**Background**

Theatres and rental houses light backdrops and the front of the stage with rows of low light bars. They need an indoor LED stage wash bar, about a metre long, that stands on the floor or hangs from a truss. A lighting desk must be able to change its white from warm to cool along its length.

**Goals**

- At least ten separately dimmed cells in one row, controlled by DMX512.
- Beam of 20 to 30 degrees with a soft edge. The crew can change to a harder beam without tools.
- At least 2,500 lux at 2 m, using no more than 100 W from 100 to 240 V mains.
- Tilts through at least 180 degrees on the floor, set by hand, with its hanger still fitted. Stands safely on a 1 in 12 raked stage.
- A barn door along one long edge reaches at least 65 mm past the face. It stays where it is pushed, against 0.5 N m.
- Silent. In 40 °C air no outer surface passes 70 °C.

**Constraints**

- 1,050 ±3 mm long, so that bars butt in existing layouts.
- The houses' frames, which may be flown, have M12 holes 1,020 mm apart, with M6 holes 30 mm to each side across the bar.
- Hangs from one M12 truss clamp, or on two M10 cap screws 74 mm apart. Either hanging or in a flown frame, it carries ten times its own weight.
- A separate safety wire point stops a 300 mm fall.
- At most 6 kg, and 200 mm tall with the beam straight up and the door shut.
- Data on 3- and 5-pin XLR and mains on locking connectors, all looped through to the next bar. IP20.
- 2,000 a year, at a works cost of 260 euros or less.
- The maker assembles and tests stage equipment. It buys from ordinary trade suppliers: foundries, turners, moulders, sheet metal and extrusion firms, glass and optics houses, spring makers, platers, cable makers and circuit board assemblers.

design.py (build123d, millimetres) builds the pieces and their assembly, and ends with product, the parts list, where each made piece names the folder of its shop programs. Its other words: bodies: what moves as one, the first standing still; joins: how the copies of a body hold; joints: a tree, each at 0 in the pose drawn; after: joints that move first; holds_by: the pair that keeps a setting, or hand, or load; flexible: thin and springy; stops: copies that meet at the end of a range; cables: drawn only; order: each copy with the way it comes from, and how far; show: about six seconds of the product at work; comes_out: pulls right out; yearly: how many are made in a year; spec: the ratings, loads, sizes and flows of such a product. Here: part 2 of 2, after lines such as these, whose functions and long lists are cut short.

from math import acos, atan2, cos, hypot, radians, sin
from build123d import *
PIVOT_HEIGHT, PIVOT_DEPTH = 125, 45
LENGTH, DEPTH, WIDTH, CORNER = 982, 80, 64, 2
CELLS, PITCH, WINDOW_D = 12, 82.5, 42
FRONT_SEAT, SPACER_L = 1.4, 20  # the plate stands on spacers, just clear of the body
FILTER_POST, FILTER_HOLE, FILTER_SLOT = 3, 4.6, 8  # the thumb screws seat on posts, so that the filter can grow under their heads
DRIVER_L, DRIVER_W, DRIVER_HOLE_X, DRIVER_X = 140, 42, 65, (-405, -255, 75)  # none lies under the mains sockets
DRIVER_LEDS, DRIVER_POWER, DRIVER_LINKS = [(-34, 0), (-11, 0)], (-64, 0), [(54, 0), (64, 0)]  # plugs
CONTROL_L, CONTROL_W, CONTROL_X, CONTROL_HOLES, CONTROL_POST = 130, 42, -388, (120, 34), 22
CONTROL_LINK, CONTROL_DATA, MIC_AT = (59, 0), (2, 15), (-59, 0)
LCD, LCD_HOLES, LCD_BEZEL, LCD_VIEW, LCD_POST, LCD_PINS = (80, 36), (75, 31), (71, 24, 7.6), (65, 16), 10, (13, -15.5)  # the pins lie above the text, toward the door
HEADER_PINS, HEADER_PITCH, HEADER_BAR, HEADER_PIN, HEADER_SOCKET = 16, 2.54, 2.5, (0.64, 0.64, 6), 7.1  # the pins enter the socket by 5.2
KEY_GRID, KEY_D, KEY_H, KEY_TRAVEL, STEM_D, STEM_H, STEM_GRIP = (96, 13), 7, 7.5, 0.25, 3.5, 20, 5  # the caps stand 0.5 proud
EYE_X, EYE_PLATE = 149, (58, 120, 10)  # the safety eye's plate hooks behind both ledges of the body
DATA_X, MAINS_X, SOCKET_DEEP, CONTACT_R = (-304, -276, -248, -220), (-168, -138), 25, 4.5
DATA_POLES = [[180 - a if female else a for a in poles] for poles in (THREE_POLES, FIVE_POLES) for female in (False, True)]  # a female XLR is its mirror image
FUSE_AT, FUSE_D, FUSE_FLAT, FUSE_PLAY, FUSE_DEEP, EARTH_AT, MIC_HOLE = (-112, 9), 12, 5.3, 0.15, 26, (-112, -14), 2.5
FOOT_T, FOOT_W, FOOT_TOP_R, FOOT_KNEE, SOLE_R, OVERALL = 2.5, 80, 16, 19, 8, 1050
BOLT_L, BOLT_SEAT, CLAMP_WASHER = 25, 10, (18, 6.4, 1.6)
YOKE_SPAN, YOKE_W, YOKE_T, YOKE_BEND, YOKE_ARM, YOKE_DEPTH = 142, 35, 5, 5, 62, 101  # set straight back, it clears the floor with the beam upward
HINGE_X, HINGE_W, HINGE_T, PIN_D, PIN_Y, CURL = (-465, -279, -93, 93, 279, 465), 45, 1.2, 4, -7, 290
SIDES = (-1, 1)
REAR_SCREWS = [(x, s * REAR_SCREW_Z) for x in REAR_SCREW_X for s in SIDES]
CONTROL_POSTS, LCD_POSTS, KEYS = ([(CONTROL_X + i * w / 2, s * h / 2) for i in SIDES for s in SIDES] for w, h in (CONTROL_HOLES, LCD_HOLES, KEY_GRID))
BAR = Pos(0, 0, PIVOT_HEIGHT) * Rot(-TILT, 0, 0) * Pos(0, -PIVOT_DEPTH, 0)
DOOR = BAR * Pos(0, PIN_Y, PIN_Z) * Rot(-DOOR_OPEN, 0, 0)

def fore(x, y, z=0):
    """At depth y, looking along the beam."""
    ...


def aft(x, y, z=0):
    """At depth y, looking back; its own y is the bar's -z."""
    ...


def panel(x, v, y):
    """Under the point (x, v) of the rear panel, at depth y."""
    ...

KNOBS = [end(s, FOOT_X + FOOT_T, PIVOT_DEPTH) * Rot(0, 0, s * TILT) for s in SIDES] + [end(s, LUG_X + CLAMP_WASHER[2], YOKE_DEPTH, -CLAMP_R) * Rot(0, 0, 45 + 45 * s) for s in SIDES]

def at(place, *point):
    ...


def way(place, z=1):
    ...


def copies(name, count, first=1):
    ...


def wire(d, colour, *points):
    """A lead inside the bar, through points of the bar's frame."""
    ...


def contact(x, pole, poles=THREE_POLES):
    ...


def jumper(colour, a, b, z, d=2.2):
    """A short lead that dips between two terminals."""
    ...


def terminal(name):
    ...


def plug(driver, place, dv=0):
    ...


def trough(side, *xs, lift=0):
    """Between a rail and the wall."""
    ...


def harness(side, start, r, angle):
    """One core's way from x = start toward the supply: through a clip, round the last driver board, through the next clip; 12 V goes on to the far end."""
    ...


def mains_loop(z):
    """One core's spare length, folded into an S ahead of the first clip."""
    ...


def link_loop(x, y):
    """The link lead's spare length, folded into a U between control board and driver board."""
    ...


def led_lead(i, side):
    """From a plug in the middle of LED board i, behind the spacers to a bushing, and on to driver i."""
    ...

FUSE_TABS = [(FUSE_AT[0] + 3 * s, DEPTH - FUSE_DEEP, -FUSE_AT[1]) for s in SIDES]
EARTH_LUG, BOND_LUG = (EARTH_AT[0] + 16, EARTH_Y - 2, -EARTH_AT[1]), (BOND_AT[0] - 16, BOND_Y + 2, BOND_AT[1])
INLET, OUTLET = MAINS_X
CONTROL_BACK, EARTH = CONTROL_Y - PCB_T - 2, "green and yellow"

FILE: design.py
cables = [  # plugs (8 high at most under the sockets, where 21 is free), and the sleeves over the mains terminals and cores, are left off
    jumper("brown", contact(INLET, 0), FUSE_TABS[0], -14),
    wire(2.2, "brown", FUSE_TABS[1], *mains_loop(1), *harness(1, INLET, 1.5, 240), (250, 46, -2), terminal("L")),
    wire(2.2, "blue", contact(INLET, 1), (OUTLET, 46, 14), *mains_loop(6), *harness(1, INLET, 1.5, 0), (250, 46, 6), terminal("N")),
    wire(2.8, EARTH, contact(INLET, 2), (INLET + 20, 48, 18), (EARTH_LUG[0], 58, 20), (EARTH_LUG[0] + 12, 70, 16), EARTH_LUG),
    wire(2.8, EARTH, EARTH_LUG, *mains_loop(11), *harness(1, INLET, 1.5, 120), BOND_LUG),
    wire(2.8, EARTH, BOND_LUG, (BOND_LUG[0] - 5, 41, 17), (250, 46, 14), terminal("E")),
    *[jumper(colour, contact(INLET, i), contact(OUTLET, i), z, 2.8) for i, (colour, z) in enumerate((("brown", -9), ("blue", -5), (EARTH, 9)))],
    *[wire(1.8, colour, plug(i, DRIVER_POWER, dv), (DRIVER_X[i] + DRIVER_POWER[0], 46, -12), *harness(-1, DRIVER_X[i] + DRIVER_POWER[0], 2, 120 * i + turn), terminal(pole))
      for i in range(3) for colour, pole, dv, turn in (("red", "+", 1.25, 0), ("black", "-", -1.25, 60))],
    *[led_lead(i, s) for i in range(3) for s in SIDES],
    wire(3, "white", (CONTROL_X + CONTROL_LINK[0], CONTROL_BACK, 0), *link_loop(CONTROL_X + CONTROL_LINK[0] - 12, 46), plug(0, DRIVER_LINKS[0])),
    *[wire(3, "white", plug(i, DRIVER_LINKS[1]), (DRIVER_X[i] + 70, 44, -14), *trough(-1, DRIVER_X[i] + 85, DRIVER_X[i + 1] + 35, lift=6), (DRIVER_X[i + 1] + 48, 44, -19),
           plug(i + 1, DRIVER_LINKS[0])) for i in range(2)],
    *[jumper("black", (CONTROL_X + CONTROL_DATA[0] - 2 * (i - 1), CONTROL_BACK, -CONTROL_DATA[1]), contact(DATA_X[0], i), -14 + 2 * i, 1.2) for i in range(3)],  # pin to pin; the plug's pin 1 lies toward +x
    *[jumper("black", contact(DATA_X[k], i, DATA_POLES[k]), contact(DATA_X[k + 1], i, DATA_POLES[k + 1]), 5 * i - 5, 1.2) for k in range(3) for i in range(3)],
]


def made(folder, material, finish):
    return {"folder": folder, "material": material, "finish": finish}


def unit(name, material, finish, grams, *threads):
    return {"bought": name, "material": material, "finish": finish, "grams": grams, "threads": list(threads)}


def thread(male, d, pitch, z0, z1):
    return {"male": male, "d": d, "pitch": pitch, "from": [0, 0, z0], "to": [0, 0, z1]}


def d_socket(name, finish):
    return unit(name, "PA6-GF30 V0", finish, 14)


def put(names, direction=None, travel=40):
    return {"put": names if isinstance(names, list) else [names], **({"from": direction, "travel": travel} if direction else {})}


def each(names, direction, travel=40):
    """One step a side, for a left and a right copy."""
    return [put(n, [direction * s, 0, 0], travel) for n, s in zip(names, SIDES)]


BLACK, ALU, TACT = "black paint", "aluminium 5052-H32", "tactile switch 6 x 6 x 20, surface mount, 1.6 N"
FRONT, BACK, TOP, X = way(fore(0, 0)), way(aft(0, 0)), way(BAR), [1, 0, 0]
SOCKETS = ["Data in 3 pin-1", "Data out 3 pin-1", "Data in 5 pin-1", "Data out 5 pin-1", "Mains inlet-1", "Mains outlet-1"]
M3X6 = ["LED screw", "Front screw", "Supply screw", "Rear screw", "Control screw", "Hinge screw"]
TOOTHED = unit("toothed lock washer DIN6798 M4", "spring steel", "zinc steel", 0.1)
DOOR_RANGE, SWING_RANGE = [-176.4, 97.5], [-0.9, 180.9]
KNOB_NAMES = ["left knob", "right knob", "left clamp", "right clamp"]

order = [
    put("Body-1"), put(copies("Snap bushing", 2), BACK, 60), put(copies("LED board", 3), FRONT), put(copies("LED screw", CELLS), FRONT),
    put(copies("Spacer", CELLS), FRONT),
    # The LED leads are latched onto their boards and fed back through the bushings here, before the optics go in
    put(copies("Holder", CELLS), FRONT), put(copies("Lens", CELLS), FRONT),
    {"group": "front", "steps": [put("Front plate-1"), put(copies("Filter post", 4), BACK), put(copies("Lens cushion", CELLS), BACK)]},
    put("@front", FRONT), put(copies("Front screw", CELLS), FRONT),
    put(copies("Thermal pad", 6), BACK, 70), put(copies("Driver board", 3), BACK, 70), put(copies("Driver screw", 12), BACK, 70),
    put("Power supply-1", BACK, 70), put(copies("Supply screw", 2), BACK, 70),
    *[put(n, BACK, 70) for n in ("Toothed washer-2", "Earth terminal-2", "Earth screw-1", copies("Cable clip", 4), copies("Clip screw", 4))],
    {"group": "control", "steps": [put("Control board-1"), put("Display socket-1", BACK), *[put([f"Key switch-{i}", f"Key stem-{i}"], BACK) for i in range(1, 5)], put(copies("Key cap", 4), BACK)]},
    {"group": "rear", "steps": [
        put("Rear panel-1"), put(copies("Display post", 4) + copies("Control post", 4) + ["Earth stud-1"], BACK),
        put("Display-1", FRONT), put(copies("Display screw", 4), FRONT), put("@control", FRONT), put(copies("Control screw", 4), FRONT),
        put(SOCKETS, FRONT), put(copies("Socket screw", 12), BACK), put(copies("Socket nut", 12), FRONT),
        *[put(n, FRONT) for n in ("Toothed washer-1", "Earth terminal-1", "Earth nut-1")],
        put("Fuse holder-1", BACK), put("Fuse nut-1", FRONT)]},
    # The leads behind the web are plugged in and clipped down here, before the panel closes
    put("Eye plate-1", X, LENGTH / 2), put("@rear", BACK, 60), put(copies("Rear screw", len(REAR_SCREWS)), BACK), put("Safety eye-1", BACK),
    put("Lugs-1", BACK), put(copies("Lug washer", 4), BACK), put(copies("Lug screw", 4), BACK),
    *[step for i, s in enumerate(SIDES, 1) for step in (
        {"group": f"end {i}", "steps": [put(f"End plate-{i}"), put(f"Pivot nut-{i}", [-s, 0, 0])]},
        put(f"@end {i}", [s, 0, 0]), put(copies("End screw", 4, 4 * i - 3), [s, 0, 0]))],
    {"group": "bracket", "steps": [put("Bracket-1"), *each(copies("Clamp nut", 2), -1, 20)]},
    put("@bracket", BACK, 70), put(copies("Friction washer", 4, 3), BACK, 70), *each(copies("Bracket screw", 2), 1), *each(copies("Bracket nut", 2), -1, 20),
    *[{"group": f"hinge {i}", "steps": [put(f"Fixed leaf-{i}"), put(f"Door leaf-{i}", FRONT), put(copies("Wave washer", 2, 2 * i - 1), TOP), put(f"Hinge pin-{i}", X, 50)]} for i in range(1, 7)],
    {"group": "door", "steps": [put("Door-1"), *[put(f"@hinge {i}", way(DOOR, -1)) for i in range(1, 7)], put(copies("Rivet", 12), way(DOOR))]},
    put("@door", TOP), put(copies("Hinge screw", 12), TOP),
    *[{"group": f"knob {i}", "steps": [put(f"Knob bolt-{i}"), put(f"Knob-{i}", way(place))]} for i, place in enumerate(KNOBS, 1)],
    *each(copies("Clamp washer", 2), 1), *each(["@knob 3", "@knob 4"], 1), *each(copies("Friction washer", 2), 1), *each(copies("Foot", 2), 1), *each(["@knob 1", "@knob 2"], 1),
    put("Filter-1", FRONT, 100), put(copies("Thumb screw", 4), FRONT),
]

bodies = {
    "feet": copies("Foot", 2),
    "bracket": ["Bracket-1", *copies("Clamp nut", 2), *copies("Friction washer", 2, 3), *copies("Clamp washer", 2)],
    "door": ["Door-1", *copies("Door leaf", 6), *copies("Rivet", 12)],
    **{name: [f"Knob-{i}", f"Knob bolt-{i}"] for i, name in enumerate(KNOB_NAMES, 1)},
    **{f"key {i}": [f"Key stem-{i}", f"Key cap-{i}"] for i in range(1, 5)},
}
steps = [s for step in order for s in step.get("steps", [step])]
bodies["bar"] = [n for s in steps for n in s["put"] if n[0] != "@" and not any(n in b for b in bodies.values())]

product = {
    "name": "Twelve-cell LED stage wash bar with barn door",
    "yearly": 2000,
    "pieces": {
        "Body": made("body", "aluminium 6063-T6", BLACK), "End plate": made("end_plate", ALU, BLACK),
        "Front plate": made("front_plate", "steel DC01", BLACK), "Rear panel": made("rear_panel", ALU, BLACK),  # body, end plates and rear panel are bare at earth points and screw seats
        "Foot": made("foot", "mild steel S235", BLACK), "Bracket": made("bracket", "structural steel S355", BLACK), "Lugs": made("lugs", "mild steel S235", BLACK),
        "Knob": made("knob", "PA6-GF30", "black plastic"), "Friction washer": made("friction_washer", "rubber NBR", "black rubber"),
        "Door": made("door", ALU, BLACK), "Fixed leaf": made("fixed_leaf", "steel DC01", "blackened steel"), "Door leaf": made("door_leaf", "steel DC01", "blackened steel"),
        "Filter": made("filter", "PC", "#faf4fa frosted clear plastic"), "Lens": made("lens", "acrylic", "clear"), "Holder": made("holder", "PC", "white plastic"),
        "LED board": made("led_board", "FR4", "white"), "Driver board": made("driver_board", "FR4", "green"), "Control board": made("control_board", "FR4", "green"),
        "Key cap": made("key_cap", "ABS", "black plastic"), "Eye plate": made("eye_plate", "mild steel S235", "zinc steel"),
        "Lens cushion": made("lens_cushion", "foam", "black foam"), "Thermal pad": made("thermal_pad", "silicone", "grey rubber"),
        **{name: {"bought": "ISO7380 M3x6", "finish": "blackened steel"} for name in M3X6},  # screws without a lock nut or washer take thread locker
        "Driver screw": {"bought": "ISO7380 M3x8"}, "End screw": {"bought": "ISO10642 M3x8", "finish": "blackened steel"}, "Lug screw": {"bought": "ISO7380 M4x10", "finish": "blackened steel"},
        "Socket screw": {"bought": "ISO7380 M3x10", "finish": "blackened steel"}, "Socket nut": {"bought": "ISO10511 M3"},
        "Clip screw": {"bought": "ISO7380 M4x8"}, "Earth screw": {"bought": "ISO7380 M4x6"},
        "Display screw": {"bought": "ISO7380 M2.5x5"}, "Bracket screw": {"bought": "ISO4762 M6x20", "finish": "blackened steel"},
        "Knob bolt": {"bought": f"ISO4017 M6x{BOLT_L}"}, "Bracket nut": {"bought": "ISO7040 M6"}, "Earth nut": {"bought": "ISO10511 M4"},
        "Pivot nut": {"bought": "CLINCH M6"}, "Clamp nut": {"bought": "CLINCH M6"}, "Earth stud": {"bought": "STUD M4x10"},
        "Display post": {"bought": f"STANDOFF M2.5x{LCD_POST}"}, "Control post": {"bought": f"STANDOFF M3x{CONTROL_POST}"}, "Filter post": {"bought": f"STANDOFF M3x{FILTER_POST}"},

        "Hinge pin": unit(f"knurled hinge pin {PIN_D} x {HINGE_W}, knurled at one end", "steel", "blackened steel", 4.4),
        "Wave washer": {"bought": "DIN137 M4", "finish": "blackened steel"},
        "Rivet": {"bought": "RIVET 3x2.4", "finish": "blackened steel"},
        "Thumb screw": unit("knurled thumb screw M3 x 6, low, head 12 x 2.5", "stainless steel 303", "stainless steel", 2.4, thread(True, 3, 0.5, 0, -6)),

        "Spacer": unit("brass hexagon pillar M3 x 20, with a 6 mm stud", "brass", "brass", 4.45, thread(True, 3, 0.5, 0, -6), thread(False, 3, 0.5, SPACER_L, SPACER_L - 6)),
        "Snap bushing": {**unit("nylon snap bushing for a 20 mm hole, 2.5 mm panel", "PA6", "black plastic", 0.8), "flexible": True},
        "Cable clip": unit("nylon cable clip for a 6 mm bundle, one M4 screw", "PA6", "black plastic", 0.65),
        "Power supply": unit("slim enclosed power supply, 100 to 240 V in, 12 V 100 W out, 218 x 40 x 22", "aluminium case", "aluminium", 390),
        "Display": unit("character LCD module, 16 x 2, 80 x 36, holes for M2.5, with pin header, 5 V", "glass-filled epoxy board, glass", "blue plastic", 33),
        "Display socket": unit(f"pin header, female 1x16, 2.54 mm pitch, {HEADER_SOCKET} mm high", "PBT, phosphor bronze contacts", "black plastic", 0.6),
        "Key switch": unit(TACT, "PA6", "black plastic", 0.25), "Key stem": unit(TACT, "acetal (POM)", "grey plastic", 0.2),
        "Data in 3 pin": d_socket("XLR panel socket, 3 pin male, D size", "black plastic"), "Data out 3 pin": d_socket("XLR panel socket, 3 pin female, D size", "black plastic"),
        "Data in 5 pin": d_socket("XLR panel socket, 5 pin male, D size", "black plastic"), "Data out 5 pin": d_socket("XLR panel socket, 5 pin female, D size", "black plastic"),
        "Mains inlet": d_socket("locking mains inlet 250 V 16 A, D size", "blue plastic"), "Mains outlet": d_socket("locking mains outlet 250 V 16 A, D size", "light grey plastic"),
        "Fuse holder": unit("panel fuse holder with 5 x 20 fuse T2A 250 V", "bakelite", "black plastic", 7, thread(True, FUSE_D, 1, 0, -9)),
        "Fuse nut": unit("panel nut M12 x 1", "PA6", "black plastic", 0.3, thread(False, FUSE_D, 1, 0, 3)),
        "Toothed washer": TOOTHED, "Lug washer": TOOTHED,
        "Earth terminal": unit("earth ring lug for an M4 stud, crimped, 2.5 to 4 mm2", "tinned copper", "tin", 1),
        "Safety eye": unit("eye bolt DIN580 M8, 140 kg, steel C15E, zinc-plated", "forged steel C15E", "zinc steel", 47, thread(True, 8, 1.25, 0, -13)),
        "Clamp washer": unit("large washer ISO7093 M6, 18 x 1.6", "steel", "blackened steel", 2.8),
    },
    "bodies": bodies,
    "joins": [
        *[[f"Pivot nut-{i}", f"End plate-{i}", "press"] for i in (1, 2)], *[[n, "Bracket-1", "press"] for n in copies("Clamp nut", 2)],
        *[[n, "Rear panel-1", "press"] for n in copies("Display post", 4) + copies("Control post", 4) + ["Earth stud-1"]],
        *[[n, "Front plate-1", "press"] for n in copies("Filter post", 4)],
        *[[f"Knob-{i}", f"Knob bolt-{i}", "overmould"] for i in range(1, 5)],
        *[[n, "Control board-1", "solder"] for n in copies("Key switch", 4) + ["Display socket-1"]],
        *[[f"Hinge pin-{i}", f"Fixed leaf-{i}", "press"] for i in range(1, 7)], *[[n, "Body-1", "snap"] for n in copies("Snap bushing", 2)],
        *[[n, "Front plate-1", "glue"] for n in copies("Lens cushion", CELLS)],  # self-adhesive
    ],
    "joints": [
        {"name": "tilt", "type": "hinge", "on": "feet", "moves": "bar", "at": [0, 0, PIVOT_HEIGHT], "axis": X, "range": [-218, 121],  # the open door meets the floor
         "after": {"left knob": 180, "right knob": 180}, "holds_by": ["Knob-1", "Foot-1"]},
        {"name": "swing", "type": "hinge", "on": "bar", "moves": "bracket", "at": at(BAR, 0, YOKE_DEPTH), "axis": X, "range": SWING_RANGE,
         "after": {"left clamp": 180, "right clamp": 180}, "holds_by": ["Clamp washer-1", "Lugs-1"]},
        {"name": "door", "type": "hinge", "on": "bar", "moves": "door", "at": at(DOOR), "axis": X, "range": DOOR_RANGE, "holds_by": ["Wave washer-3", "Door leaf-2"]},
        *[{"name": name, "type": "screw", "on": on, "moves": name, "at": at(place), "axis": way(place), "pitch": 1, "range": [0, 3960], "comes_out": True}
          for name, on, place in zip(KNOB_NAMES, ("bar", "bar", "bracket", "bracket"), KNOBS)],
        *[{"name": f"key {i}", "type": "slide", "on": "bar", "moves": f"key {i}", "at": at(panel(x, v, DEPTH)), "axis": FRONT, "range": [0, KEY_TRAVEL]} for i, (x, v) in enumerate(KEYS, 1)],
    ],
    "stops": [{"joint": "swing", "at": a, "between": ["Knob bolt-3", "Lugs-1"]} for a in SWING_RANGE]
             + [{"joint": "door", "at": a, "between": ["Door-1", n]} for a, n in zip(DOOR_RANGE, ("Body-1", "Thumb screw-2"))],
    "cables": cables,
    "order": order,
    "show": [
        {"light": True, "seconds": 0.8},
        {"move": {"door": 40}, "seconds": 0.8}, {"move": {"door": -100}, "seconds": 1.2}, {"move": {"door": 0}, "seconds": 0.8},
        {"move": {"left knob": 180, "right knob": 180}, "seconds": 0.5}, {"move": {"tilt": -68}, "seconds": 1.2}, {"move": {"tilt": 0}, "seconds": 1},
        {"move": {"left knob": 0, "right knob": 0}, "seconds": 0.5},
    ],
    "spec": {"size": [OVERALL, None, None], "grams": 5400, "volts": 230, "watts": 72, "ip": 20,
             "loads": [{"on": "Bracket-1", "newtons": 530, "way": way(BAR, -1), "at": at(BAR, 0, YOKE_DEPTH, -YOKE_ARM)},  # ten times the bar's weight
                       {"on": "Safety eye-1", "newtons": 1870, "way": BACK, "at": at(aft(EYE_X, DEPTH + 28))}]},  # a fall of 300 mm into the safety wire
}
